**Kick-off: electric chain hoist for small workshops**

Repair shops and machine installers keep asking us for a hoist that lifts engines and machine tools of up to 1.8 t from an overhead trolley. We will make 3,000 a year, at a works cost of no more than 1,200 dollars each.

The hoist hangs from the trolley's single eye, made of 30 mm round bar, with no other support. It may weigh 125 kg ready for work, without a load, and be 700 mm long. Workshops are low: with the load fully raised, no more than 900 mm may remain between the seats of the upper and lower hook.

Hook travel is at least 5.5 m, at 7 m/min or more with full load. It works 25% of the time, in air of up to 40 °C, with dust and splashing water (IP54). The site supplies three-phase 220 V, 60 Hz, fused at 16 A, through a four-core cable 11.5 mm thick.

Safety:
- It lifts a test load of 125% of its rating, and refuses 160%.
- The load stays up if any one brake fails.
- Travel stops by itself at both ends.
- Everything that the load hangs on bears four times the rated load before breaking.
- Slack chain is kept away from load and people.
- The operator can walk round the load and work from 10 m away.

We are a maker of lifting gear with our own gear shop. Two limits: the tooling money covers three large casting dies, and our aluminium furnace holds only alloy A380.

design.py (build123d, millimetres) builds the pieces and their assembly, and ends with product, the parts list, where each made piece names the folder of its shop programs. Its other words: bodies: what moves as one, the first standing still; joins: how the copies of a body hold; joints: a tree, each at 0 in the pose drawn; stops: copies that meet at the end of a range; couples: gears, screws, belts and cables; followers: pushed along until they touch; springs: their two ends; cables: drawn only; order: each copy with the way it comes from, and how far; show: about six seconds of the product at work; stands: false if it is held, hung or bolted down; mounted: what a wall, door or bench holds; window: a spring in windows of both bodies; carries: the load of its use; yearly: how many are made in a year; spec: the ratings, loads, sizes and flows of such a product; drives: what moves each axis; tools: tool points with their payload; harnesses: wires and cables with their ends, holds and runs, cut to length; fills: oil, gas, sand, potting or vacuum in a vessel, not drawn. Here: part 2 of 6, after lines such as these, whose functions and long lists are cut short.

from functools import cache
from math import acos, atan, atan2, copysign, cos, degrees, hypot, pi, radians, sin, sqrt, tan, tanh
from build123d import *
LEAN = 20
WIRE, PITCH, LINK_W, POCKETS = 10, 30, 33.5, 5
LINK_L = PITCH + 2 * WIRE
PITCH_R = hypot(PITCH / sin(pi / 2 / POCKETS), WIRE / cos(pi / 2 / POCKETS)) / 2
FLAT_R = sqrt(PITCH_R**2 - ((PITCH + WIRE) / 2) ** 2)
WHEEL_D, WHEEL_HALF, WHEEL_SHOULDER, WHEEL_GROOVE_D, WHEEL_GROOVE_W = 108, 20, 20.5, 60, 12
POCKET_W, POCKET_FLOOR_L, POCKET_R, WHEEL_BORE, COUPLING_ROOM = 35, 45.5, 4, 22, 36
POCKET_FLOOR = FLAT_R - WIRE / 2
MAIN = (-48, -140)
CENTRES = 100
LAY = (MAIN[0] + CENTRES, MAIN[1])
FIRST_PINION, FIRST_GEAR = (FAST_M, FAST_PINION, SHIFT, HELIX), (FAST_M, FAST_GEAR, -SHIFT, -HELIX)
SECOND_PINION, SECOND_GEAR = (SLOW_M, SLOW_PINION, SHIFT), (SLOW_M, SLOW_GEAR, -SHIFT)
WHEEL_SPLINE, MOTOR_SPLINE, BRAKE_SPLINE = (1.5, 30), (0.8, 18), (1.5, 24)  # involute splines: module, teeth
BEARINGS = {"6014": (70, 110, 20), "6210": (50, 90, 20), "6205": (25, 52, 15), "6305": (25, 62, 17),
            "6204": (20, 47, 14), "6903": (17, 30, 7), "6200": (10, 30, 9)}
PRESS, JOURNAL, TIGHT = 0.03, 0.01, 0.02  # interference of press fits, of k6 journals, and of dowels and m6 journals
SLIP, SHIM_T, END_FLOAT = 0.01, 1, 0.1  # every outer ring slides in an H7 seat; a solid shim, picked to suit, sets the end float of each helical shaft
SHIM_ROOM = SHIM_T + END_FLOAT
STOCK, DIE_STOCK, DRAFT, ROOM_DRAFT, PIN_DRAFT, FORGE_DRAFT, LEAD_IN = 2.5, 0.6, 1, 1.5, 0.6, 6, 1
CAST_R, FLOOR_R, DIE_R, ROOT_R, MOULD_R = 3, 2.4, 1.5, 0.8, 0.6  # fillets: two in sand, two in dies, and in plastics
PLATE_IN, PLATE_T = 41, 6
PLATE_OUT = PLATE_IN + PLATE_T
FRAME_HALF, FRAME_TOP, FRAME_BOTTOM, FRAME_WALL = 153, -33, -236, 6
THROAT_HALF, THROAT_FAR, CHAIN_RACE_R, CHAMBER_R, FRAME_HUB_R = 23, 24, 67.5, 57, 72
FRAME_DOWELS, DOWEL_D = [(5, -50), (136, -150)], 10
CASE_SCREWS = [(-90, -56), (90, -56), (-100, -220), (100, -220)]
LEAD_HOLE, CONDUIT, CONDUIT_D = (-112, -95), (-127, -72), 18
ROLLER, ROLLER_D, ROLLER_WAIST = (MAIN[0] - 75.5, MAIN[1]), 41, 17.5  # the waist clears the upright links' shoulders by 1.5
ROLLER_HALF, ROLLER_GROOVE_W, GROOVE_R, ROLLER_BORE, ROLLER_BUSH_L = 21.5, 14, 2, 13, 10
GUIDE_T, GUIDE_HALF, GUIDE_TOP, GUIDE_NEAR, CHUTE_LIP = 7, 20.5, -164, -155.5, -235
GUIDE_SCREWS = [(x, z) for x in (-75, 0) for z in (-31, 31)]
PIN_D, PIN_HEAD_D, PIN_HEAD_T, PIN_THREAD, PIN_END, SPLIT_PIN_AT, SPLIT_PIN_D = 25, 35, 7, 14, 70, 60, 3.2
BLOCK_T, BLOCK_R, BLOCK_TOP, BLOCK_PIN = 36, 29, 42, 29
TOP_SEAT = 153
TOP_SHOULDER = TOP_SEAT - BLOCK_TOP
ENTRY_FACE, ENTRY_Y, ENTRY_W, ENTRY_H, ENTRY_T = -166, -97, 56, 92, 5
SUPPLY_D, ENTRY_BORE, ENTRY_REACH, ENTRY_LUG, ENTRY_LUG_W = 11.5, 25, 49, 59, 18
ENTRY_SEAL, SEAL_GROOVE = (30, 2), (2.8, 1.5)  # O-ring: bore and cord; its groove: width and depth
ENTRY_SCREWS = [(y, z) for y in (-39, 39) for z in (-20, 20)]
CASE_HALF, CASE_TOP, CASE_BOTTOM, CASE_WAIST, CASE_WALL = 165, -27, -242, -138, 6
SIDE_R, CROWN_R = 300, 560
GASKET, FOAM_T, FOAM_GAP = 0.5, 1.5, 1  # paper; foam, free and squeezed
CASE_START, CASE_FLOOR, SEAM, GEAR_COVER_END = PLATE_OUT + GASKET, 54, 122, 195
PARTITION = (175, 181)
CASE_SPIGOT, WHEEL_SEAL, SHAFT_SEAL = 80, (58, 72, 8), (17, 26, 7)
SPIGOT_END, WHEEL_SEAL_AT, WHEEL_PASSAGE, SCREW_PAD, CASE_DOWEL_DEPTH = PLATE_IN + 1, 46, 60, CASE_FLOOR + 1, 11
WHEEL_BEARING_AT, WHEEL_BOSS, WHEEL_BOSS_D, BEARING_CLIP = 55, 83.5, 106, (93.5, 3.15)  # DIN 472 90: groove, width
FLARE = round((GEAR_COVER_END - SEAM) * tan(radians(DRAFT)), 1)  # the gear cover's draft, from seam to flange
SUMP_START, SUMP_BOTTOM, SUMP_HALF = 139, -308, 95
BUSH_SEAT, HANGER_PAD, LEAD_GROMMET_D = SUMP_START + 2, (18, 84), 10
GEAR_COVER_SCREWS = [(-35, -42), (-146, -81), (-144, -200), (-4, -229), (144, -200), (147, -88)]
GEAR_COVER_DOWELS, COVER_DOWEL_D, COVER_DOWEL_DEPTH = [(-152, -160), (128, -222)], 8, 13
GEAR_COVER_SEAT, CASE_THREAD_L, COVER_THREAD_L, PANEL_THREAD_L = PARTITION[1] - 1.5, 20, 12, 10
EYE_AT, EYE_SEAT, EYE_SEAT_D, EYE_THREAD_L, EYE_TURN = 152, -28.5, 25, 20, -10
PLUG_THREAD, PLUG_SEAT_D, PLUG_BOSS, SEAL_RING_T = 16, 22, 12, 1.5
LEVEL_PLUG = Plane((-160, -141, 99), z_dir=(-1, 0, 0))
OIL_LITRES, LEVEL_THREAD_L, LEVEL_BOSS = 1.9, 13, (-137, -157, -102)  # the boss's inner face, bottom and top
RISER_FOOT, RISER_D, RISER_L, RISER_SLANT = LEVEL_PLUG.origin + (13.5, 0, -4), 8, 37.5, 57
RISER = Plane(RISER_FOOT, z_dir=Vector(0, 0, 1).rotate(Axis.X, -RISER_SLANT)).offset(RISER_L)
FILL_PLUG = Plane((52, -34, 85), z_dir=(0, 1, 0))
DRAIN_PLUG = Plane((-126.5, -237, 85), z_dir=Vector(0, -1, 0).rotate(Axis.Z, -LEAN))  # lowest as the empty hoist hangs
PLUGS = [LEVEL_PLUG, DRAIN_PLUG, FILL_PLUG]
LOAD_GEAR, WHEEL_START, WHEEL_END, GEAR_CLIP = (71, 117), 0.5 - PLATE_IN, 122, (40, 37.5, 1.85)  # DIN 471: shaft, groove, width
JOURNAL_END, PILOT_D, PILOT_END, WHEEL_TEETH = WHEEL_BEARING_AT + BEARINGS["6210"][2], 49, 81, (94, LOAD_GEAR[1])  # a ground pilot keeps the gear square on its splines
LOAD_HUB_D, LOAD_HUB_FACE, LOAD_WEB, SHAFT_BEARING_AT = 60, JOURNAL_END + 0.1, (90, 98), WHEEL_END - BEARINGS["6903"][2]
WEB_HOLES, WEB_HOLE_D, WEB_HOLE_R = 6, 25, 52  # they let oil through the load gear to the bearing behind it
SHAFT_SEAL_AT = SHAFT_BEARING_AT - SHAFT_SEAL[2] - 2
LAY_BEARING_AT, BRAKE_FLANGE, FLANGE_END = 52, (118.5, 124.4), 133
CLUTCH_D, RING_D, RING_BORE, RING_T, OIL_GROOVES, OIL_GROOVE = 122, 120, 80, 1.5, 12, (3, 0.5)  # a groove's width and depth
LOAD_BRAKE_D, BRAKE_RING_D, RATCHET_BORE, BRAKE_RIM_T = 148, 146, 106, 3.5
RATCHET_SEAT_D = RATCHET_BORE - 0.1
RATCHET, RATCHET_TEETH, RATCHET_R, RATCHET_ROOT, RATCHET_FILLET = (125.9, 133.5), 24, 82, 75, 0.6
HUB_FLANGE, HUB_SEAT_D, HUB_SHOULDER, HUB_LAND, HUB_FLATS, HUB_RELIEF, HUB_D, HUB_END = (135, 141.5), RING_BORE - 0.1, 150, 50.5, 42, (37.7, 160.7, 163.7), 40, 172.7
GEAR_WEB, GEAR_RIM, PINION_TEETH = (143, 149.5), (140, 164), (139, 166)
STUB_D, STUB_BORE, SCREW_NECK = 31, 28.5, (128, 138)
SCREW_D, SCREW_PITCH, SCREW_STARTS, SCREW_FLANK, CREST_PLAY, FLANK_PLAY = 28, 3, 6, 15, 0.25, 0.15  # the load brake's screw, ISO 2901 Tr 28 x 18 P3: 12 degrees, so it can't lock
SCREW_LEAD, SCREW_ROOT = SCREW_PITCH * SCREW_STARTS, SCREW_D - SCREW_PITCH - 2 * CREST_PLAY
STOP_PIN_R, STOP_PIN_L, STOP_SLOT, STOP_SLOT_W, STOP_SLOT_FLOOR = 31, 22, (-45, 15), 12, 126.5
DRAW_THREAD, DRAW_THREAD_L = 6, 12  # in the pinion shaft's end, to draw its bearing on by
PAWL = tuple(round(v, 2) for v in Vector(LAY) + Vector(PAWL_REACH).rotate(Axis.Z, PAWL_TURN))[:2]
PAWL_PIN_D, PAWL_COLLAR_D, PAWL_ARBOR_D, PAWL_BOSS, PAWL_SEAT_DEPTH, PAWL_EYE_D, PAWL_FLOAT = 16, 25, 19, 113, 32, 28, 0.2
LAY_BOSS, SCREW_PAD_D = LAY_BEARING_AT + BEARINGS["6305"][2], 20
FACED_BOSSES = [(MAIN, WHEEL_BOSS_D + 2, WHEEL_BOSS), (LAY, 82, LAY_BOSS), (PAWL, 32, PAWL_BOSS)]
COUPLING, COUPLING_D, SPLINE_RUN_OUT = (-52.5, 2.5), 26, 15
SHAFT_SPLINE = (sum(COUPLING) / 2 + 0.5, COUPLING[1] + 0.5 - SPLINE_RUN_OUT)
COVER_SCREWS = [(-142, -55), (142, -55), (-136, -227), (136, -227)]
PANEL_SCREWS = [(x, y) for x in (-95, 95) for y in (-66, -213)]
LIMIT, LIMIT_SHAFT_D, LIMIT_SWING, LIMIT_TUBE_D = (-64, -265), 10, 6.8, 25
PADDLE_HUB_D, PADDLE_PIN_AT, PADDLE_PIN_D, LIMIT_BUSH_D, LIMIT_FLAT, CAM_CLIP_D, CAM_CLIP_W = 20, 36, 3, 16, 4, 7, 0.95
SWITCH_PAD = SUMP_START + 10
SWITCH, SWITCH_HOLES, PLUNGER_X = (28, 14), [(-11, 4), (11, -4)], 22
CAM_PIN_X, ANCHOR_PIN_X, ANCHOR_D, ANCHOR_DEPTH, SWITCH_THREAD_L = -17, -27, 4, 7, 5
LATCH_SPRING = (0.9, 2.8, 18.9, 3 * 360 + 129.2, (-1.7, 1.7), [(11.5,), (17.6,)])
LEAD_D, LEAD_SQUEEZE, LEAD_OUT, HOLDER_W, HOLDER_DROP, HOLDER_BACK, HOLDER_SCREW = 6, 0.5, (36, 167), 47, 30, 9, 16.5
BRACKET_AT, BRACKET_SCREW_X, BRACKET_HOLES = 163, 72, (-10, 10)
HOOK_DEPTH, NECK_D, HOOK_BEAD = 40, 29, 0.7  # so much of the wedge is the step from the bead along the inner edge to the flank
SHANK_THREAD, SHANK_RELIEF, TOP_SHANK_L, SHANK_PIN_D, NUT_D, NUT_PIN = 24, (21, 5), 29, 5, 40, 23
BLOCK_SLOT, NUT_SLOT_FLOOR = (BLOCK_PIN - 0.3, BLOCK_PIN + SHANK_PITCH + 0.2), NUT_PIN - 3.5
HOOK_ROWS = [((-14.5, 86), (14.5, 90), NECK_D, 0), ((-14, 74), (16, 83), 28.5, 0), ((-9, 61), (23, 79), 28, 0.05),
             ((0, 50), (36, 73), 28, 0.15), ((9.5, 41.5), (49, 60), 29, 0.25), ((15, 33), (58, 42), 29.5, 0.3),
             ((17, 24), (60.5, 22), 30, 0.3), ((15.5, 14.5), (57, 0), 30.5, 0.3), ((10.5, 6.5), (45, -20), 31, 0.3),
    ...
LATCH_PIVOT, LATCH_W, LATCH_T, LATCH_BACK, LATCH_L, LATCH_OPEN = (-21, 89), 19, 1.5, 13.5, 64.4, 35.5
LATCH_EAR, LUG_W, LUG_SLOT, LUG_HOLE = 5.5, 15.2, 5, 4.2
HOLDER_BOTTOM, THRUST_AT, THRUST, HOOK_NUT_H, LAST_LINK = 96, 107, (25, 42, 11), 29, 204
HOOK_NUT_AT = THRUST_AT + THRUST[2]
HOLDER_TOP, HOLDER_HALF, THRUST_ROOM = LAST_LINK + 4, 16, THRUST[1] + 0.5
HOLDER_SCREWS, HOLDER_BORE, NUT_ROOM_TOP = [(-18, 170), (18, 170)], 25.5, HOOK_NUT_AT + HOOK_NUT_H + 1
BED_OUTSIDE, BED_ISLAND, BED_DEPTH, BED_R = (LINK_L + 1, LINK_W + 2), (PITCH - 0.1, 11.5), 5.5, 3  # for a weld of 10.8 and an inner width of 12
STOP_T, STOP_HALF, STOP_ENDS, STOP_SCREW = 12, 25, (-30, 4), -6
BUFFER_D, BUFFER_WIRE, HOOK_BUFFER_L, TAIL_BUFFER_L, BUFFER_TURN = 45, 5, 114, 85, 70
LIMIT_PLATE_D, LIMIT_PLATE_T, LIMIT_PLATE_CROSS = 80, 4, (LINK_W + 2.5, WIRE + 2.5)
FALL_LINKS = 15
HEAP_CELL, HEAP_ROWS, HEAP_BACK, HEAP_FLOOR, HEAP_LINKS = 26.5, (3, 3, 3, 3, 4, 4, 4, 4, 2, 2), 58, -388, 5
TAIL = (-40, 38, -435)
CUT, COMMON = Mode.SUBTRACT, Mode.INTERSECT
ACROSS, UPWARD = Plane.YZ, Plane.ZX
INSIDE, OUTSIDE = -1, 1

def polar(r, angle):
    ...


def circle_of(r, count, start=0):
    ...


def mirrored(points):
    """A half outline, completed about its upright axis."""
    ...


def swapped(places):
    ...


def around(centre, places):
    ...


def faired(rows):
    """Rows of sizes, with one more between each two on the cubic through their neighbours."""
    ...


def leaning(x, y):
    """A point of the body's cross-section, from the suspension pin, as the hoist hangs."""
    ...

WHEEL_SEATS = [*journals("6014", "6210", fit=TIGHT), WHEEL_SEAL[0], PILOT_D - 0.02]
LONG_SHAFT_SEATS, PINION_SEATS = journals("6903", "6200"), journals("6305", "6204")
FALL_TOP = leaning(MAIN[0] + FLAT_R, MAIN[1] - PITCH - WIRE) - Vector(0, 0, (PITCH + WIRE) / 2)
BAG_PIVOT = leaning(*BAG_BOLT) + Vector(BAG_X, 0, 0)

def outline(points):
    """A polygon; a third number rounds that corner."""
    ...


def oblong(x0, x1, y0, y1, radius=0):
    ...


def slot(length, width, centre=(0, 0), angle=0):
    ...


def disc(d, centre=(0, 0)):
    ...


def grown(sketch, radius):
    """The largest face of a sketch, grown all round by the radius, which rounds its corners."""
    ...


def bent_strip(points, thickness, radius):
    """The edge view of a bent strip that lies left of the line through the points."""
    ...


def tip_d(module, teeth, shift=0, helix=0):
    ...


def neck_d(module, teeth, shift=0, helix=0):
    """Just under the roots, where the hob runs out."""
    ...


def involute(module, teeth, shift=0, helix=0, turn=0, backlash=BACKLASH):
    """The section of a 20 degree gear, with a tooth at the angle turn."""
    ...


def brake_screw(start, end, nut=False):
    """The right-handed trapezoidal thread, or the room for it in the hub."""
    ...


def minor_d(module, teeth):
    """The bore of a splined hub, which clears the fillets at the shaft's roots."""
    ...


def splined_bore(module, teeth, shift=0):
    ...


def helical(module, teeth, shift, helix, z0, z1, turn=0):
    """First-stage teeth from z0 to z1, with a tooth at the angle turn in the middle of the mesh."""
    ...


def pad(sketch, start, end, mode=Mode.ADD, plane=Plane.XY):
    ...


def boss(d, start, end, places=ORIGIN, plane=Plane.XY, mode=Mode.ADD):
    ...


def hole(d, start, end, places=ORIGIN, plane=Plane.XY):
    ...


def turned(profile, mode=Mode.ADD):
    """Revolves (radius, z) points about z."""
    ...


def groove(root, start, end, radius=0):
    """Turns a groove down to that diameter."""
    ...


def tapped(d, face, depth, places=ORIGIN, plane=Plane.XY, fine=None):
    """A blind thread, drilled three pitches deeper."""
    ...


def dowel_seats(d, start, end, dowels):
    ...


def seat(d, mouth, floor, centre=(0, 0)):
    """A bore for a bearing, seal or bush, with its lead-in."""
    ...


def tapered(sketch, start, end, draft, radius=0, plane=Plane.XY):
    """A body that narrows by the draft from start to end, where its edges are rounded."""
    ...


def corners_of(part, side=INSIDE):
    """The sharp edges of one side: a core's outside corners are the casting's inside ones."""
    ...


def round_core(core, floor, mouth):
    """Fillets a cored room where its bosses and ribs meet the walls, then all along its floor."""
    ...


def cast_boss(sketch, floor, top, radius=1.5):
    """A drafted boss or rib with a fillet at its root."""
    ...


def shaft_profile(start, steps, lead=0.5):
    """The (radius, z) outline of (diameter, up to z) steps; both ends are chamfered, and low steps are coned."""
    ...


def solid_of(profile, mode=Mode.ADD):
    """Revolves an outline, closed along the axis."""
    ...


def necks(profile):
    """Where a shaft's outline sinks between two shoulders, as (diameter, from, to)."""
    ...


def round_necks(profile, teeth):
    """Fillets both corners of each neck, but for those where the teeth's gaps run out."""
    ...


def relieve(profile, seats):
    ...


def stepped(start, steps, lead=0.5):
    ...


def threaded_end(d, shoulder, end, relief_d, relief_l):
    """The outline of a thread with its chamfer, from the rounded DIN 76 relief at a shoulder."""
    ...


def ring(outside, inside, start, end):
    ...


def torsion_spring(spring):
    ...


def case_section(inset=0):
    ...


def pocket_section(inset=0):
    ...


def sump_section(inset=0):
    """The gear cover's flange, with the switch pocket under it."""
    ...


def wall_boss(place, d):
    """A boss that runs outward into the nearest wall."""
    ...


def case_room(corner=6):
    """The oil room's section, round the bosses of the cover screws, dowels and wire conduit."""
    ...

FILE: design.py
def pin_profile():
    shoulder = PLATE_OUT - 0.3
    return [*shaft_profile(-PLATE_OUT - PIN_HEAD_T, [(PIN_HEAD_D, -PLATE_OUT), (PIN_D - 0.15, shoulder)], 1),
            *threaded_end(PIN_THREAD, shoulder, PIN_END, 11, 5)]


def make_suspension_pin():
    with BuildPart() as part:
        solid_of(pin_profile())
        hole(SPLIT_PIN_D, -9, 9, [(SPLIT_PIN_AT, 0)], UPWARD)
    return part.part


def make_pin_spacer():
    return ring(28, PIN_D, 0, PLATE_IN - BLOCK_T / 2 - 0.3)


def make_pin_washer():
    return ring(40, PIN_THREAD + 0.5, 0, 3)


def block_forging():
    """Parted through the pin's axis; the drafted sides and top are milled flat."""
    half, top, ridge = BLOCK_T / 2 + 0.6, BLOCK_TOP + 0.6, BLOCK_R * tan(radians(FORGE_DRAFT))
    with BuildPart() as part:
        with BuildSketch(Plane.YZ):
            Circle(BLOCK_R)
            add(outline([(-BLOCK_R, 0), (BLOCK_R, 0), (BLOCK_R, top), (-BLOCK_R, top + 2 * ridge)]))
        extrude(amount=BLOCK_T, both=True)
        pad(outline(mirrored([(half + 3 * ridge, -2 * BLOCK_R), (half - ridge, 2 * BLOCK_R)])), -BLOCK_T, 2 * top, COMMON)
        fillet([e for e in part.edges() if abs(e.center().X) > 1 or e.center().Z > 1], 4.5)
        split(bisect_by=Plane.ZX)
        mirror(about=Plane.ZX)
    return part.part


def make_top_block():
    with BuildPart() as part:
        add(block_forging())
        pad(oblong(-BLOCK_T / 2, BLOCK_T / 2, -BLOCK_T, BLOCK_T), -BLOCK_T, BLOCK_TOP, COMMON)
        hole(PIN_D, -BLOCK_T, BLOCK_T, plane=ACROSS)
        hole(SHANK_THREAD, 0, BLOCK_TOP)  # M24 x 2 for the hook's shank
        pad(slot(BLOCK_SLOT[1] - BLOCK_SLOT[0] + SHANK_PIN_D, SHANK_PIN_D, (0, sum(BLOCK_SLOT) / 2), 90), -BLOCK_T, BLOCK_T, CUT, ACROSS)
    return part.part


def under_lug():
    """The edge view of the room that a slide forms between the cable entry's plate and its lug."""
    return outline([(28, ENTRY_T + 0.4), (ENTRY_LUG + 40, ENTRY_T - 0.6), (ENTRY_LUG + 40, ENTRY_REACH - 4), (28, ENTRY_REACH - 5.2)])


def entry_groove():
    inner, (width, depth) = ENTRY_SEAL[0] / 2, SEAL_GROOVE
    with BuildPart() as part:
        turned([(inner - 0.1, 0), (inner, depth, 0.4), (inner + width - 0.1, depth, 0.4), (inner + width, 0)])
    return part.part


def make_entry_seal():
    bore, cord = ENTRY_SEAL
    with BuildPart() as part:
        Torus((bore + cord) / 2, cord / 2)
    return part.part


def make_cable_entry():
    """Drawn on the frame's pad: x up, z outward."""
    half, plate = ENTRY_LUG_W / 2, oblong(-ENTRY_H / 2, ENTRY_H / 2, -ENTRY_W / 2 - 0.5, ENTRY_W / 2 + 0.5, 6)
    with BuildPart() as lug:  # for the supply cable's strain wire
        add(tapered(outline([(26.5, -half), (ENTRY_LUG, -half, 6), (ENTRY_LUG, half, 6), (26.5, half)]), ENTRY_REACH - 6, ENTRY_REACH - 1, DRAFT))
        pad(oblong(26.5, ENTRY_H / 2 - 0.5, -half, half), 1, ENTRY_T + 1)
        pad(under_lug(), -half, half, CUT, Plane.XZ)
        add(tapered(disc(6.2, (ENTRY_LUG - 7, 0)), ENTRY_REACH, ENTRY_REACH - 6, DRAFT), mode=CUT)
        add(tapered(disc(5, (ENTRY_LUG - 25, 0)), ENTRY_REACH, ENTRY_REACH - 2, 3, MOULD_R), mode=CUT)
    with BuildSketch() as foot:
        add([plate, disc(62.5)])
    with BuildPart() as part:
        turned([(0, 0), (ENTRY_H, 0), (ENTRY_H, ENTRY_T), (29.9, ENTRY_T, 1), (29.4, ENTRY_REACH), (26.2, ENTRY_REACH), (25.6, ENTRY_T, 1), (0, ENTRY_T)])
        pad(outline([(-35, 10), (-22, 12, 20), (14, ENTRY_REACH, 20), (35, ENTRY_REACH), (35, 60), (-35, 60)]), -40, 40, CUT, Plane.XZ)
        fillet([edge for edge in corners_of(part, OUTSIDE) if edge.center().Z > 2 * ENTRY_T], 0.9)
        add(tapered(foot.sketch, 0, ENTRY_REACH + 1, DRAFT), mode=COMMON)
        add(lug.part)
        hole(20, 0, ENTRY_T)  # M20 x 1.5 for the gland
        add([entry_groove(), *[tapered(disc(5.6, place), ENTRY_T, 0, DRAFT) for place in ENTRY_SCREWS]], mode=CUT)
    return part.part


# ---------------------------------------------------------------- hooks


def hook_forging(shoulder):
    def section(inner_x, inner_z, outer_x, outer_z, thickness, wedge):
        """A pear, with its bead at the inner edge, whose ends rise by their draft to the parting line."""
        a, b = Vector(inner_x, 0, inner_z), Vector(outer_x, 0, outer_z)
        points = []
        for turn in (2 * pi * k / 24 for k in range(24)):
            full = 1 + (0.03 + 0.25 * wedge) * sin(2 * turn) ** 2
            along, side = cos(turn) * full * (1 - 0.13 * abs(sin(turn))), sin(turn) * full
            swell = 1 + wedge * HOOK_BEAD * tanh(6 * (along - 0.1))
            points.append((a + b) / 2 + (a - b) / 2 * along + Vector(0, thickness / 2 * side * swell / (1 + wedge / 3), 0))
        return Wire([Edge.make_spline(points, periodic=True, parameters=list(range(25)))])

    neck = [((-NECK_D / 2, z), (NECK_D / 2, z), NECK_D, 0) for z in range(158, 97, -10)]
    with BuildPart() as part:
        add(Solid.make_loft([section(*row) for row in faired([(*inner, *outer, *sizes) for inner, outer, *sizes in neck + HOOK_ROWS])]))
        split(bisect_by=Plane.XY.offset(shoulder), keep=Keep.BOTTOM)
        for side in (-1, 1):  # lug for the latch
            add(tapered(slot(24, 2 * LATCH_EAR, (LATCH_PIVOT[0] + 6.5, LATCH_PIVOT[1])), 0, side * LUG_W / 2, FORGE_DRAFT, 1.5, Plane.XZ))
    return part.part


def hook(shank, pin_at):
    """The forging with its turned shank; the lug is slotted for the latch's spring."""
    with BuildPart() as part:
        add(hook_forging(shank[0][1]))
        solid_of([(SHANK_THREAD / 2, shank[0][1] - 1), *shank])
        hole(SHANK_PIN_D, -13, 13, [(0, pin_at)], ACROSS)
        pad(oblong(-30, -NECK_D / 2 - 0.5, LATCH_PIVOT[1] - 7, LATCH_PIVOT[1] + 7), -LUG_SLOT / 2, LUG_SLOT / 2, CUT, Plane.XZ)
        hole(LUG_HOLE, -LATCH_W / 2, LATCH_W / 2, [LATCH_PIVOT], Plane.XZ)
    return part.part


def top_shank():
    return [(NECK_D / 2 - 1, TOP_SHOULDER), *threaded_end(SHANK_THREAD, TOP_SHOULDER, TOP_SHOULDER + TOP_SHANK_L, *SHANK_RELIEF)]


def bottom_shank():
    journal = (THRUST[0] - 0.05) / 2
    return [(NECK_D / 2 - 0.5, HOLDER_BOTTOM - 1), (journal, HOLDER_BOTTOM - 1, 1), (journal, HOOK_NUT_AT),
            *threaded_end(SHANK_THREAD, HOOK_NUT_AT, HOOK_NUT_AT + HOOK_NUT_H, *SHANK_RELIEF)]


def make_top_hook():
    return hook(top_shank(), TOP_SEAT - BLOCK_PIN)


def make_bottom_hook():
    return hook(bottom_shank(), HOOK_NUT_AT + NUT_PIN)


def nut_profile():
    return shaft_profile(0, [(NUT_D, HOOK_NUT_H)], 1)


def make_hook_nut():
    with BuildPart() as part:
        solid_of(nut_profile())
        hole(SHANK_THREAD, 0, HOOK_NUT_H)
        for angle in (0, 90):
            pad(slot(2 * NUT_D, SHANK_PIN_D, angle=angle), NUT_SLOT_FLOOR, HOOK_NUT_H, CUT)
    return part.part


def latch_cheek():
    """Its free edge, from the tip up to the ear."""
    return [(-3, -LATCH_L, 5), (-3.5, -7, 3), (LATCH_EAR, -5, 4), (LATCH_EAR, LATCH_EAR, 5)]


def make_latch():
    """A channel that hangs from its rivet, which lies along y."""
    half = LATCH_W / 2
    with BuildPart() as part:
        pad(bent_strip([(6, half), (-LATCH_BACK, half), (-LATCH_BACK, -half), (6, -half)], LATCH_T, LATCH_T), -LATCH_L, 6)
        pad(outline([(-15, -LATCH_L), *latch_cheek(), (-15, LATCH_EAR)]), -half, half, COMMON, Plane.XZ)
        hole(4, -half, half, plane=Plane.XZ)
    return part.part


def make_latch_spring():
    """Round the rivet, along z; one leg on the latch's web, one on the hook's neck."""
    return torsion_spring(LATCH_SPRING)


def link_bed(centre):
    """The groove in which two halves shut in an end link, sunk in their joint face."""
    with BuildPart() as part:
        with BuildSketch(ACROSS):
            add(slot(*BED_OUTSIDE, (0, centre), 90))
            add(slot(*BED_ISLAND, (0, centre), 90), mode=CUT)
        extrude(amount=BED_DEPTH)
        fillet(part.faces().sort_by(Axis.X)[-1].edges(), BED_R)
    return part.part


def holder_hollow():
    with BuildPart() as part:
        turned([(0, 0), (11.5, 0), (11.5, THRUST_AT + 1, 2), (20, THRUST_AT + 3.5, 4), (20, NUT_ROOM_TOP - 7, 4), (0, NUT_ROOM_TOP - 1)])
    return Pos(-2.5, 0, 0) * part.part


def holder_forging():
    """With stock on the joint face, on both drafted ends and in the hollow."""
    with BuildPart() as part:
        solid_of([(10, HOLDER_BOTTOM - 9), (25, HOLDER_BOTTOM - 0.5, 6), (31, 120, 20), (31, HOLDER_TOP + 4)])
        pad(outline([(-1.5, HOLDER_BOTTOM - 3.4), (0, HOLDER_BOTTOM - 3.6), (35, HOLDER_BOTTOM), (35, 144), (HOLDER_HALF, 158, 6),
                     (HOLDER_HALF, HOLDER_TOP + 1, 3), (0, HOLDER_TOP + 3), (-1.5, HOLDER_TOP + 2.8)]), -35, 35, COMMON, Plane.XZ)
        add(holder_hollow(), mode=CUT)
    return part.part


def make_hook_holder():
    with BuildPart() as part:
        add(holder_forging())
        pad(oblong(0, 35, -35, 35), HOLDER_BOTTOM, HOLDER_TOP, COMMON)
        # Shank, thrust bearing and nut, end link and screws
        hole(HOLDER_BORE, HOLDER_BOTTOM, THRUST_AT)
        hole(THRUST_ROOM, THRUST_AT, NUT_ROOM_TOP)
        add(link_bed(LAST_LINK), mode=CUT)
        hole(8.5, 0, 35, HOLDER_SCREWS, ACROSS)
    return part.part


def make_hook_buffer():
    return ring(BUFFER_D, BUFFER_D - 2 * BUFFER_WIRE, 0, HOOK_BUFFER_L)


def make_limit_plate():
    """It rides on the hook's buffer, with the chain through its cross, and is wider than the paddle, whose cheeks it lifts."""
    with BuildPart() as part:
        with BuildSketch() as sketch:
            Circle(LIMIT_PLATE_D / 2)
            add([slot(*LIMIT_PLATE_CROSS, angle=angle) for angle in (0, 90)], mode=CUT)
            fillet(sketch.vertices().sort_by_distance((0, 0))[:4], 2)
        extrude(amount=LIMIT_PLATE_T)
    return part.part


def make_tail_buffer():
    return ring(BUFFER_D, BUFFER_D - 2 * BUFFER_WIRE, 0, TAIL_BUFFER_L)


def make_chain_stop():
    with BuildPart() as part:
        pad(oblong(0, STOP_T, -STOP_HALF, STOP_HALF), *STOP_ENDS)
        add(link_bed(0), mode=CUT)
        hole(6.6, 0, STOP_T, [(0, STOP_SCREW)], ACROSS)
    return part.part


# ---------------------------------------------------------------- chain and its path


def wheel_profile(stock=0):
    """The turned outside; the two journals, the seal's land and the gear's pilot are ground."""
    large, small, land, pilot = (d / 2 + stock for d in WHEEL_SEATS)
    crest, end = tip_d(*WHEEL_SPLINE) / 2, GEAR_CLIP[0] / 2
    return [(large - stock - 1, WHEEL_START), (large, WHEEL_START + 1 + stock), (large, -WHEEL_SHOULDER), (39, -WHEEL_SHOULDER), (40, -WHEEL_HALF),
            *shaft_profile(-WHEEL_HALF, [(WHEEL_D, WHEEL_HALF)]), (33, WHEEL_HALF), (32, WHEEL_SHOULDER), (land, WHEEL_SHOULDER),
            (land, WHEEL_BEARING_AT - 1.5 - 3 * stock), (land - stock - 0.5, WHEEL_BEARING_AT), (small, WHEEL_BEARING_AT),
            (small, JOURNAL_END - 1.5 - 3 * stock), (pilot, JOURNAL_END - 3 * stock), (pilot, PILOT_END - 0.5 - 3 * stock),
            (crest, PILOT_END + 1), (crest, LOAD_GEAR[1] - 1), (crest - 1, LOAD_GEAR[1]),
            (end, LOAD_GEAR[1]), (end, WHEEL_END - 1), (end - 1, WHEEL_END)]


def wheel_bores(stock=0):
    """The room for the coupling, and the seats of the long shaft's seal and bearing."""
    room, seal, bearing = COUPLING_ROOM / 2, SHAFT_SEAL[1] / 2 - stock, (BEARINGS["6903"][1] + SLIP) / 2 - stock
    floor = SHAFT_BEARING_AT - SHIM_ROOM
    return ([(room + 1, WHEEL_START), (room, WHEEL_START + 1), (room, COUPLING[1] + 3), (WHEEL_BORE / 2, COUPLING[1] + 3)],
            [(WHEEL_BORE / 2, SHAFT_SEAL_AT), (seal, SHAFT_SEAL_AT), (seal, floor), (bearing, floor),
             (bearing, WHEEL_END - 0.6 - stock), (bearing + 0.6 + stock, WHEEL_END)])


def link_pocket():
    """For a flat link; its ends stand square to the upright links that pull on it."""
    with BuildPart() as part:
        loft([ACROSS.offset(r) * slot(POCKET_FLOOR_L + 2 * (r - POCKET_FLOOR) * tan(pi / POCKETS), POCKET_W) for r in (POCKET_FLOOR, WHEEL_D / 2 + 1)], ruled=True)
        fillet(part.faces().sort_by(Axis.X)[0].edges(), POCKET_R)
    return part.part


def make_pocket_wheel():
    with BuildPart() as gaps:
        boss(WHEEL_D, *WHEEL_TEETH)
        pad(involute(*WHEEL_SPLINE), *WHEEL_TEETH, CUT)
    with BuildPart() as part:
        solid_of(wheel_profile())
        relieve(wheel_profile(), WHEEL_SEATS)
        groove(WHEEL_GROOVE_D, -WHEEL_GROOVE_W / 2, WHEEL_GROOVE_W / 2, GROOVE_R)
        groove(neck_d(*WHEEL_SPLINE), PILOT_END, WHEEL_TEETH[0] + GROOVE_R, GROOVE_R)
        groove(GEAR_CLIP[1], LOAD_GEAR[1], LOAD_GEAR[1] + GEAR_CLIP[2])
        add(gaps.part, mode=CUT)
        with PolarLocations(0, POCKETS):
            add(link_pocket(), mode=CUT)
        hole(WHEEL_BORE, WHEEL_START, WHEEL_END)
        for bore in wheel_bores():
            solid_of(bore, CUT)
    return part.part


def guide_passage(x, knee, lip=None):
    """A cross, flared from its knee by the body's lean. With a lip its far wall slopes too, as a chute."""
    bottom, top = FRAME_BOTTOM - GUIDE_T, -150
    with BuildPart() as part:
        for half, depth in ((LINK_W / 2 + 2, WIRE / 2 + 1.5), (WIRE / 2 + 2, LINK_W / 2 + 0.75)):
            flare, far = (knee - bottom) * tan(radians(LEAN + 1)), x + half + 3
            mouth = far - (top - lip) * tan(radians(LEAN)) if lip else far
            pad(outline([(far, top), (x - half, top), (x - half, knee), (x - half - flare, bottom), (mouth, bottom), *[(mouth, lip, 30)] * bool(lip)]), -depth, depth)
        fillet([edge for side in (INSIDE, OUTSIDE) for edge in corners_of(part, side) if abs((edge % 0.5).Y) > 0.5], DIE_R)
    return part.part


def guide_passages():
    """For the load's fall, and for the slack one, which the chute leads over the bag's middle also when a load pulls the body upright."""
    return guide_passage(MAIN[0] + FLAT_R, -174), guide_passage(MAIN[0] - PITCH_R + 1, -151, CHUTE_LIP)


def guide_recesses(side):
    """They thin the walls beside the crosses."""
    return [tapered(outline(corners), side * GUIDE_HALF, side * 11, 2, 2)
            for corners in ([(-110, -231, 3), (-38, -231, 3), (-26, -200, 3), (-99, -200, 3)], [(-136, -169, 3), (-115, -169, 3), (-136, -222, 3)])]


def guide_casting():
    bottom = FRAME_BOTTOM - GUIDE_T
    with BuildPart() as part:
        pad(outline([(THROAT_FAR - 1.5, bottom), (THROAT_FAR - 1.5, GUIDE_TOP, 3), (-140.5, GUIDE_TOP, 3), (-140.5, -202, 3), (GUIDE_NEAR, -202, 4), (GUIDE_NEAR, bottom)]),
            -GUIDE_HALF, GUIDE_HALF)
        pad(oblong(-GUIDE_HALF, GUIDE_HALF, -170, THROAT_FAR - 1.5, 2), bottom, GUIDE_TOP, COMMON, UPWARD)
        pad(oblong(-PLATE_IN + 0.5, PLATE_IN - 0.5, GUIDE_NEAR, 2 * LIMIT[0] - GUIDE_NEAR, 6), bottom, FRAME_BOTTOM, plane=UPWARD)  # its ends stop the paddle
        hole(WHEEL_D + 3, -GUIDE_HALF, GUIDE_HALF, [MAIN])
        # The stripper reaches into the wheel's groove
        pad(Pos(MAIN) * oblong(-40, 24, -60, -24), -4.5, 4.5)
        hole(WHEEL_GROOVE_D + 4, -5, 5, [MAIN])
        fillet(corners_of(part), 1)
        add([*guide_passages(), *guide_recesses(-1), *guide_recesses(1)], mode=CUT)
    return part.part


def make_chain_guide():
    with BuildPart() as part:
        add(guide_casting())
        with Locations(*[Plane((x, FRAME_BOTTOM - GUIDE_T, z), z_dir=(0, -1, 0)) for x, z in GUIDE_SCREWS]):
            CounterSinkHole(4.5, 9, GUIDE_T, 90)
    return part.part


def roller_profile():
    return shaft_profile(-ROLLER_HALF, [(ROLLER_D, ROLLER_HALF)], 1)


def make_guide_roller():
    with BuildPart() as part:
        solid_of(roller_profile())
        groove(ROLLER_WAIST, -ROLLER_GROOVE_W / 2, ROLLER_GROOVE_W / 2, GROOVE_R)
        hole(ROLLER_BORE, -ROLLER_HALF, ROLLER_HALF)
    return part.part


@cache
def chain_link(buried=False):
    with BuildPart() as part:
        with BuildSketch(Plane.YZ):
            with Locations(((LINK_W - WIRE) / 2, 0)):
                if buried:  # deep in the bag the wire is drawn with eight sides
                    RegularPolygon(WIRE / 2, 8, rotation=22.5)
                else:
                    Circle(WIRE / 2 - 0.02)
        sweep(path=slot(LINK_L - WIRE, LINK_W - WIRE).wire())
    return part.solid()


def link_between(a, b, normal, buried=False):
    return Plane((a + b) / 2, x_dir=b - a, z_dir=normal).location * chain_link(buried)


def half_link(keep):
    """The chain is one length, drawn in three that meet in the middle of a link"""
    return link_between(Vector(0, 0, 1), Vector(0, 0, -1), (0, 1, 0)).split(Plane.XY, keep)


def make_chain_fall():
    """The length that hangs from the guide to the bottom block."""
    down = Vector(0, 0, -PITCH)
    return Compound([half_link(Keep.BOTTOM), *[link_between(down * (k - 0.5), down * (k + 0.5), (k % 2, 1 - k % 2, 0)) for k in range(1, FALL_LINKS + 1)]])


def chain_joints():
    """From the guide over the wheel and down to the bag, about the suspension pin as the hoist hangs."""
    half_flat = degrees(acos(FLAT_R / PITCH_R))
    on_wheel = [polar(PITCH_R, 360 * k / POCKETS + side * half_flat) for k in range(4) for side in (-1, 1)][:-1]
    joints = [leaning(MAIN[0] + x, MAIN[1] + y) for x, y in [(FLAT_R, -PITCH - WIRE), *on_wheel]]
    for k in range(7):
        joints.append(joints[-1] - Vector(0, 0, PITCH + (-WIRE if k % 2 else WIRE)))
    return joints


def slack_parting():
    return Pos(chain_joints()[-1] + Vector(0, 0, (PITCH + WIRE) / 2)) * Rot(0, 0, 90)


def make_load_chain():
    along, joints = Vector(1, 0, 0), chain_joints()[:-1]
    links = [link_between(a, b, along.cross(b - a) if k % 2 else along) for k, (a, b) in enumerate(zip(joints, joints[1:]))]
    return Compound([Pos(FALL_TOP) * half_link(Keep.TOP), *links, slack_parting() * half_link(Keep.TOP)])


def make_chain_heap():
    """The slack in the bag, laid in even rows from the chain stop upward"""
    along, top, links = Vector(1, 0, 0), chain_joints()[-1], [slack_parting() * half_link(Keep.BOTTOM)]
    heap = [Vector(TAIL) + along * PITCH * (k - 0.5) for k in range(5)]
    columns = [HEAP_CELL * (HEAP_LINKS / 2 - k) for k in range(HEAP_LINKS + 1)]
    heap.append(Vector(columns[0] + 5, TAIL[1] + 7, TAIL[2] + 24))
    for layer, rows in enumerate(HEAP_ROWS):
        for row in range(rows)[::-1 if layer % 2 else 1]:
            heap += [Vector(x, HEAP_BACK - HEAP_CELL * row, HEAP_FLOOR + HEAP_CELL * layer) for x in columns]
            columns.reverse()
    heap = [BAG_PIVOT + point for point in heap]
    heap += [heap[-1] + (top - heap[-1]) * k / 3 for k in (1, 2, 3)]
    for k, (a, b) in enumerate(zip(heap, heap[1:])):
        square = (b - a).cross(along if abs((b - a).normalized().Z) > 0.9 else Vector(0, 0, 1))
        links.append(link_between(a, b, square.rotate(Axis((0, 0, 0), b - a), 45 * (k > 4) + 90 * k), buried=4 < k < len(heap) - 4 * len(columns) - 4))
    return Compound(links)


# ---------------------------------------------------------------- gearbox


def pry_notch(x, z):
    """A notch cast in the crown of a joint face, for the lever that parts it."""
    crown = Pos(0, CASE_TOP - CROWN_R, z) * Rot(0, 0, -degrees(x / CROWN_R)) * Pos(0, CROWN_R)
    loft([crown * Pos(0, 0, rise) * oblong(rise - 9.5, 9.5 - rise, rise / 20 - 3.2, 9) for rise in (-STOCK, 9)], ruled=True, mode=CUT)


def level_boss():
    """Round the level plug and its riser, which opens on a facet square to it"""
    with BuildPart() as part:
        add(tapered(oblong(-CASE_HALF - 15, *LEVEL_BOSS, 6), CASE_FLOOR, SEAM - 1, ROOM_DRAFT, 2))
        split(bisect_by=RISER, keep=Keep.BOTTOM)
    return part.part

@cache
def case_hollow():
    """The cored oil room, with stock on its bosses."""
    rim, to_dowel = SEAM + STOCK, degrees(atan2(FRAME_DOWELS[1][1] - LAY[1], FRAME_DOWELS[1][0] - LAY[0]))
    drain, fill = (plug.origin - plug.z_dir * PLUG_BOSS for plug in (DRAIN_PLUG, FILL_PLUG))
    # Ribs, bosses for both bearings with a bridge between them, and bosses for pawl, dowels and plugs
    bosses = [(slot(230, 6, LAY, 90), CASE_FLOOR + 11), (slot(90, 6, around(LAY, [polar(45, to_dowel)])[0], to_dowel), CASE_FLOOR + 9),
              (disc(79, LAY), LAY_BOSS + STOCK), (disc(WHEEL_BOSS_D, MAIN), WHEEL_BOSS + STOCK), (Pos(MAIN) * oblong(0, CENTRES, -20, 20), CASE_FLOOR + 11),
              (wall_boss(PAWL, 30), PAWL_BOSS + STOCK), *[(wall_boss(place, 22), CASE_FLOOR + 15) for place in FRAME_DOWELS],
              (Location((drain.X, drain.Y), -LEAN) * oblong(-13, 13, -30, 0, 5), drain.Z + 14), (oblong(fill.X - 15, fill.X + 15, fill.Y, fill.Y + 30, 6), fill.Z + 14)]
    with BuildPart() as room:
        add(tapered(case_room(), rim, CASE_FLOOR, ROOM_DRAFT))
        add([level_boss(), *[tapered(section, CASE_FLOOR, top, ROOM_DRAFT, 2) for section, top in bosses]], mode=CUT)
        round_core(room, CASE_FLOOR, rim)
        # Pads for the screws, and the cored seats
        add([cast_boss(disc(18, place), CASE_FLOOR, SCREW_PAD + STOCK) for place in CASE_SCREWS], mode=CUT)
        add(tapered(disc(BEARINGS["6210"][1] - 2 * STOCK, MAIN), WHEEL_BOSS + STOCK + 1, WHEEL_BEARING_AT + STOCK, ROOM_DRAFT, CAST_R))
        add(tapered(disc(BEARINGS["6305"][1] - 2 * STOCK, LAY), LAY_BOSS + STOCK + 1, CASE_FLOOR, 3, CAST_R))
        add(tapered(disc(WHEEL_PASSAGE - 2 * STOCK, MAIN), WHEEL_BEARING_AT + STOCK + 1, SPIGOT_END - STOCK, 3))
    return room.part


def case_casting():
    """Parted at the seam, with stock on both faces and the spigot."""
    with BuildPart() as part:
        add(tapered(case_section(), SEAM + STOCK, CASE_START - STOCK, DRAFT))
        add(tapered(disc(CASE_SPIGOT + 2 * STOCK, MAIN), CASE_START - STOCK, SPIGOT_END - STOCK, 3))
        fillet(corners_of(part), CAST_R)
        add(case_hollow(), mode=CUT)
        pry_notch(-133, CASE_START)
    return part.part


def make_gear_case():
    with BuildPart() as faced:
        pad(case_section(-1), CASE_START, SEAM)
        boss(CASE_SPIGOT - 0.05, SPIGOT_END, CASE_START, [MAIN])
        chamfer(faced.edges().sort_by(Axis.Z)[0], LEAD_IN)
    with BuildPart() as part:
        add(case_casting())
        add(faced.part, mode=COMMON)
        # Faced bosses, seats, pin holes and threads
        for place, d, face in FACED_BOSSES:
            hole(d, face, SEAM, [place])
        hole(SCREW_PAD_D, SCREW_PAD, SEAM, CASE_SCREWS)
        hole(WHEEL_PASSAGE, SPIGOT_END, WHEEL_BEARING_AT, [MAIN])
        seat(BEARINGS["6210"][1] + SLIP, WHEEL_BOSS, WHEEL_BEARING_AT, MAIN)
        hole(BEARING_CLIP[0], JOURNAL_END, JOURNAL_END + BEARING_CLIP[1], [MAIN])
        seat(WHEEL_SEAL[1], WHEEL_BEARING_AT, WHEEL_SEAL_AT, MAIN)
        seat(BEARINGS["6305"][1] + SLIP, LAY_BOSS, LAY_BEARING_AT, LAY)
        hole(BEARINGS["6305"][1] - 12, LAY_BEARING_AT - 1, SEAM, [LAY])
        hole(PAWL_PIN_D, PAWL_BOSS - PAWL_SEAT_DEPTH, PAWL_BOSS, [PAWL])
        dowel_seats(DOWEL_D, CASE_START, CASE_START + CASE_DOWEL_DEPTH, FRAME_DOWELS)
        hole(COVER_DOWEL_D - TIGHT, SEAM - COVER_DOWEL_DEPTH, SEAM, GEAR_COVER_DOWELS)
        hole(11, CASE_START, SCREW_PAD, CASE_SCREWS)
        tapped(8, SEAM, -CASE_THREAD_L, GEAR_COVER_SCREWS)
        hole(CONDUIT_D, CASE_START, SEAM, [CONDUIT])
        for plug in PLUGS:  # level, drain and filler: M16 x 1.5 for DIN 908 plugs
            hole(PLUG_SEAT_D, 0, 9, plane=plug)
        for plug in (DRAIN_PLUG, FILL_PLUG):
            hole(PLUG_THREAD, -PLUG_BOSS - 2, 0, plane=plug)
        tapped(PLUG_THREAD, 0, -LEVEL_THREAD_L, plane=LEVEL_PLUG)
        hole(RISER_D, -RISER_L, 1, plane=RISER)
    return part.part


def switch_places(points):
    """Points of the upper limit switch, then the same of the lower one, in the cross-section."""
    return [(LIMIT[0] + SWITCH[0] + x, LIMIT[1] + side * (SWITCH[1] + y)) for side in (1, -1) for x, y in points]


def switch_seat():
    """The corners of the milled seat of the limit switches and their cam."""
    left, right, top, bottom = LIMIT[0] - 34, LIMIT[0] + 50, LIMIT[1] + 22.5, LIMIT[1] - 24
    return [(left, bottom, 8.5), (right, bottom, 8.5), (right, top, 8.5), (left, top, 8.5)]


def cover_seats(shim=0):
    """The place, diameter and depth of each bearing's seat; the pinion shaft's also holds a shim."""
    return [(MAIN, *BEARINGS["6200"][1:]), (LAY, BEARINGS["6204"][1], BEARINGS["6204"][2] + shim)]


def hanger_holes():
    """The screws of the lead holder and of the receiver's bracket, as (z, x) under the switch pocket."""
    return [*[(LEAD_OUT[1] + side * HOLDER_SCREW, LEAD_OUT[0] - 8) for side in (-1, 1)], *[(BRACKET_AT + z, BRACKET_SCREW_X) for z in BRACKET_HOLES]]


def cover_mouth(corner=5):
    """The flange's opening, round the bosses of the control cover's screws."""
    with BuildSketch() as sketch:
        add(sump_section(CASE_WALL + corner))
        add([wall_boss(place, 18 + 2 * corner) for place in COVER_SCREWS], mode=CUT)
    return grown(sketch.sketch, corner)


def cover_hollow():
    """The cored room behind the switchgear and the pocket of the limit switches"""
    rim, back = GEAR_COVER_END + STOCK, SUMP_START + CASE_WALL
    with BuildSketch() as pocket:
        add(pocket_section(CASE_WALL + 6.5))
        add(oblong(-CASE_HALF, CASE_HALF, CASE_BOTTOM - 4, 0), mode=CUT)
    with BuildPart() as switch_room:  # its floor steps up to the switches' pad
        add(tapered(grown(pocket.sketch, 6), rim, back - 1, ROOM_DRAFT))
        pad(outline([(-CASE_HALF, SUMP_START), (-CASE_HALF, SWITCH_PAD + 2), (LIMIT[0] + 46, SWITCH_PAD + 2, 2), (LIMIT[0] + 50, back, 4), (CASE_HALF, back),
                     (CASE_HALF, SUMP_START)]), 0, -SUMP_BOTTOM, CUT, Plane.XZ)
        fillet([edge for edge in corners_of(switch_room, OUTSIDE) if edge.center().Z < PARTITION[0]], CAST_R)
    with BuildPart() as part:
        add(tapered(cover_mouth(), rim, PARTITION[1], ROOM_DRAFT, CAST_R))
        add([cast_boss(disc(15, place), PARTITION[1], rim + 2) for place in PANEL_SCREWS], mode=CUT)
        add([cast_boss(disc(outside + 14, centre), PARTITION[1], PARTITION[0] + width + 4.5, CAST_R) for centre, outside, width in cover_seats()], mode=CUT)
        add(switch_room.part)
    return part.part


def cover_casting():
    """Parted at its flange, with stock on both faces and on the pad under the switch pocket."""
    rim, joint = GEAR_COVER_END + STOCK, SEAM + GASKET - STOCK
    with BuildPart() as oil_room:
        add(tapered(case_room(), joint, PARTITION[0], ROOM_DRAFT))
        add(tapered(slot(50, 24, (0, EYE_SEAT - 5), 90), PARTITION[0], EYE_AT - 13, ROOM_DRAFT, CAST_R), mode=CUT)
        round_core(oil_room, PARTITION[0], joint)
        for centre, outside, width in cover_seats():
            add(tapered(disc(outside - 2 * STOCK, centre), PARTITION[0] - 1, PARTITION[0] + width - STOCK, 3, 2))
    with BuildPart() as part:
        add(tapered(case_section(-FLARE), rim, joint, DRAFT))
        add(tapered(pocket_section(), rim, SUMP_START, DRAFT, CAST_R))
        fillet(corners_of(part), CAST_R)
        add(tapered(oblong(*HANGER_PAD, SUMP_BOTTOM - STOCK, SUMP_BOTTOM + 9, 3.5), rim, SUMP_START + 2, DRAFT, 1.5))
        add([oil_room.part, cover_hollow()], mode=CUT)
        pry_notch(-113, SEAM + GASKET)
    return part.part


def make_gear_cover():
    joint = SEAM + GASKET
    with BuildPart() as part:
        add(cover_casting())
        pad(oblong(-2 * CASE_HALF, 2 * CASE_HALF, SUMP_BOTTOM, 0), joint, GEAR_COVER_END, COMMON)
        hole(EYE_SEAT_D, EYE_SEAT, 0, [(EYE_AT, 0)], UPWARD)
        tapped(10, EYE_SEAT, -EYE_THREAD_L, [(EYE_AT, 0)], UPWARD)
        # Blind bearing seats, screws, dowels and the wire conduit
        for centre, outside, depth in cover_seats(SHIM_ROOM):
            seat(outside + SLIP, PARTITION[0], PARTITION[0] + depth, centre)
        for centre, outside, width in cover_seats():
            hole(outside - 8, PARTITION[0], PARTITION[0] + width + SHIM_ROOM, [centre])
        hole(9, joint, GEAR_COVER_SEAT, GEAR_COVER_SCREWS)
        hole(15, GEAR_COVER_SEAT, GEAR_COVER_END, GEAR_COVER_SCREWS)
        dowel_seats(COVER_DOWEL_D, joint, joint + COVER_DOWEL_DEPTH, GEAR_COVER_DOWELS)
        hole(CONDUIT_D, joint, PARTITION[1] + 2, [CONDUIT])
        tapped(6, GEAR_COVER_END, -COVER_THREAD_L, COVER_SCREWS)
        tapped(5, GEAR_COVER_END, -PANEL_THREAD_L, PANEL_SCREWS)
        # The limit shaft's bush, the switches' seat and the way out for the receiver's lead
        hole(LIMIT_TUBE_D + 1, SUMP_START, BUSH_SEAT, [LIMIT])
        hole(LIMIT_BUSH_D, BUSH_SEAT, SWITCH_PAD, [LIMIT])
        pad(outline(switch_seat()), SWITCH_PAD, PARTITION[1], CUT)
        tapped(3, SWITCH_PAD, -SWITCH_THREAD_L, switch_places(SWITCH_HOLES))
        hole(ANCHOR_D - JOURNAL, SWITCH_PAD - ANCHOR_DEPTH, SWITCH_PAD, [(LIMIT[0] + ANCHOR_PIN_X, LIMIT[1])])
        hole(LEAD_GROMMET_D, SUMP_BOTTOM, SUMP_BOTTOM + 12, swapped([LEAD_OUT]), UPWARD)
        hole(5, SUMP_BOTTOM, SUMP_BOTTOM + 12, hanger_holes(), UPWARD)
    return part.part


def make_plate_gasket():
    with BuildPart() as part:
        pad(case_section(FLARE), 0, GASKET)
        hole(CASE_SPIGOT + 1, 0, GASKET, [MAIN])
        hole(11, 0, GASKET, CASE_SCREWS + FRAME_DOWELS)
        hole(CONDUIT_D, 0, GASKET, [CONDUIT])
    return part.part


def make_case_gasket():
    with BuildPart() as part:
        pad(case_section(), 0, GASKET)
        pad(case_room(), 0, GASKET, CUT)
        hole(9, 0, GASKET, GEAR_COVER_SCREWS + GEAR_COVER_DOWELS)
        hole(CONDUIT_D, 0, GASKET, [CONDUIT])
    return part.part


def load_gear_recesses():
    """Forged in both faces, between hub and rim."""
    hub = LOAD_HUB_D / 2
    return [[(hub, face), (hub + 2.5, web, 5), (71.5, web, 5), (74, face)] for face, web in zip((LOAD_GEAR[0] - 2, LOAD_GEAR[1] + 2), LOAD_WEB)]


def load_gear_bore(stock=0):
    """The pilot's seat, and the bore that is broached."""
    pilot, minor, step = PILOT_D / 2 - stock, minor_d(*WHEEL_SPLINE) / 2 - stock, PILOT_END + 2
    return [(PILOT_D / 2 + 0.5, LOAD_HUB_FACE), (pilot, LOAD_HUB_FACE + 0.5 + stock), (pilot, step), (minor, step), (minor, LOAD_GEAR[1] + 1)]


def make_load_gear():
    with BuildPart() as middle:
        boss(152, *LOAD_GEAR)
        hole(LOAD_HUB_D + 8, LOAD_GEAR[0], LOAD_HUB_FACE)
        for recess in load_gear_recesses():
            turned(recess, CUT)
        hole(WEB_HOLE_D, *LOAD_GEAR, circle_of(WEB_HOLE_R, WEB_HOLES))
        solid_of(load_gear_bore(), CUT)
        pad(splined_bore(*WHEEL_SPLINE), JOURNAL_END, LOAD_GEAR[1], CUT)
    with BuildPart() as part:
        pad(involute(*SECOND_GEAR) - disc(151), *LOAD_GEAR)
        add(middle.part)
    return part.part


def long_shaft_profile(blank_d=neck_d):
    (journal, tip), width = LONG_SHAFT_SEATS, BEARINGS["6200"][2]
    return shaft_profile(SHAFT_SPLINE[0], [
        (blank_d(*MOTOR_SPLINE), SHAFT_SPLINE[1]), (neck_d(*MOTOR_SPLINE), COUPLING[1] + 0.5), (16.5, SHAFT_SEAL_AT - 4),
        (journal, WHEEL_END), (20, WHEEL_END + 2), (neck_d(*FIRST_PINION), PINION_TEETH[0]),
        (blank_d(*FIRST_PINION), PINION_TEETH[1]), (neck_d(*FIRST_PINION), PARTITION[0]), (tip, PARTITION[0] + width)], 0.3)


def make_long_shaft():
    with BuildPart() as part:
        solid_of(long_shaft_profile())
        round_necks(long_shaft_profile(tip_d), SHAFT_SPLINE + PINION_TEETH)
        relieve(long_shaft_profile(), LONG_SHAFT_SEATS)
        pad(involute(*MOTOR_SPLINE), *SHAFT_SPLINE)
        add(helical(*FIRST_PINION, *PINION_TEETH))
    return part.part


def make_coupling():
    with BuildPart() as part:
        stepped(COUPLING[0], [(COUPLING_D, COUPLING[1])])
        hole(minor_d(*MOTOR_SPLINE), *COUPLING)
        pad(splined_bore(*MOTOR_SPLINE), *COUPLING, CUT)
    return part.part


def pinion_shaft_profile(over_teeth):
    """The teeth, turned down, spline the brake flange; beyond them lie a neck and the load brake's screw."""
    (journal, tip), width = PINION_SEATS, BEARINGS["6204"][2]
    return shaft_profile(LAY_BEARING_AT, [
        (journal, LAY_BOSS), (33, LAY_BOSS + 1), (over_teeth, BRAKE_FLANGE[0]), (STUB_D - 0.1, SCREW_NECK[0]),
        (SCREW_ROOT - 0.1, SCREW_NECK[1]), (SCREW_D, PARTITION[0]), (tip, PARTITION[0] + width)])


def make_pinion_shaft():
    profile, middle = pinion_shaft_profile(tip_d(*SECOND_PINION) + 1), sum(SCREW_NECK) / 2
    with BuildPart() as part:
        boss(neck_d(*SECOND_PINION), LAY_BEARING_AT, GEAR_COVER_END)
        pad(involute(*SECOND_PINION), LAY_BOSS, middle)
        solid_of([(r, middle if z == SCREW_NECK[0] else z) for r, z in profile], COMMON)
        relieve(profile, PINION_SEATS)
        groove(SCREW_ROOT - 2, middle, PARTITION[0])
        add(brake_screw(middle, PARTITION[0]))
        groove(*necks(profile)[0], GROOVE_R)
        tapped(DRAW_THREAD, profile[-1][1], -DRAW_THREAD_L)
    return part.part


def stub_bore():
    with BuildSketch() as sketch:
        add(splined_bore(*SECOND_PINION))
        Circle(STUB_D / 2, mode=COMMON)
    return sketch.face()


def brake_flange_profile():
    """Its back thins toward the rim, and so clears the load gear's circlip."""
    back, face = BRAKE_FLANGE
    return [(RATCHET_BORE / 2 + 2, back), (LOAD_BRAKE_D / 2, face - BRAKE_RIM_T), *shaft_profile(back, [(LOAD_BRAKE_D, face), (RATCHET_SEAT_D, FLANGE_END)])[2:]]


def make_brake_flange():
    """Its boss carries the ratchet; the end of its slot stops the hub, so that the motor can drive the chain down."""
    with BuildSketch() as way_of_pin:
        SlotArc(Edge.make_circle(STOP_PIN_R, start_angle=STOP_SLOT[0], end_angle=STOP_SLOT[1]), STOP_SLOT_W)
    with BuildPart() as part:
        solid_of(brake_flange_profile())
        relieve(brake_flange_profile(), [RATCHET_SEAT_D])
        hole(STUB_BORE, BRAKE_FLANGE[0], FLANGE_END)
        pad(stub_bore(), BRAKE_FLANGE[0], FLANGE_END, CUT)
        pad(way_of_pin.sketch, STOP_SLOT_FLOOR, FLANGE_END, CUT)
    return part.part


def make_friction_ring(outside, bore):
    """Its back is bonded to steel; the grooves in its face wipe off the oil film."""
    width, depth = OIL_GROOVE
    with BuildPart() as part:
        add(ring(outside, bore, 0, RING_T))
        with PolarLocations((outside + bore) / 4, OIL_GROOVES), Locations((0, 0, RING_T)):
            Box(outside - bore, width, 2 * depth, mode=CUT)
    return part.part


def make_ratchet():
    teeth = zip(circle_of(RATCHET_R, RATCHET_TEETH), circle_of(RATCHET_ROOT, RATCHET_TEETH))
    with BuildPart() as part:
        pad(outline([corner for tip, root in teeth for corner in (tip, (*root, RATCHET_FILLET))]), *RATCHET)
        hole(RATCHET_BORE, *RATCHET)
    return part.part


def clutch_hub_profile():
    """Its flange thins from the clutch's ring out to the rim."""
    (face, back), rim = HUB_FLANGE, LOAD_BRAKE_D / 2
    stem = shaft_profile(face, [(CLUTCH_D, back), (HUB_SEAT_D, HUB_SHOULDER), (HUB_LAND, HUB_RELIEF[1]), (HUB_D, HUB_END)], 1)[2:]
    return [(rim - 0.5, face), (rim, face + 0.5), (rim, face + BRAKE_RIM_T), *stem]
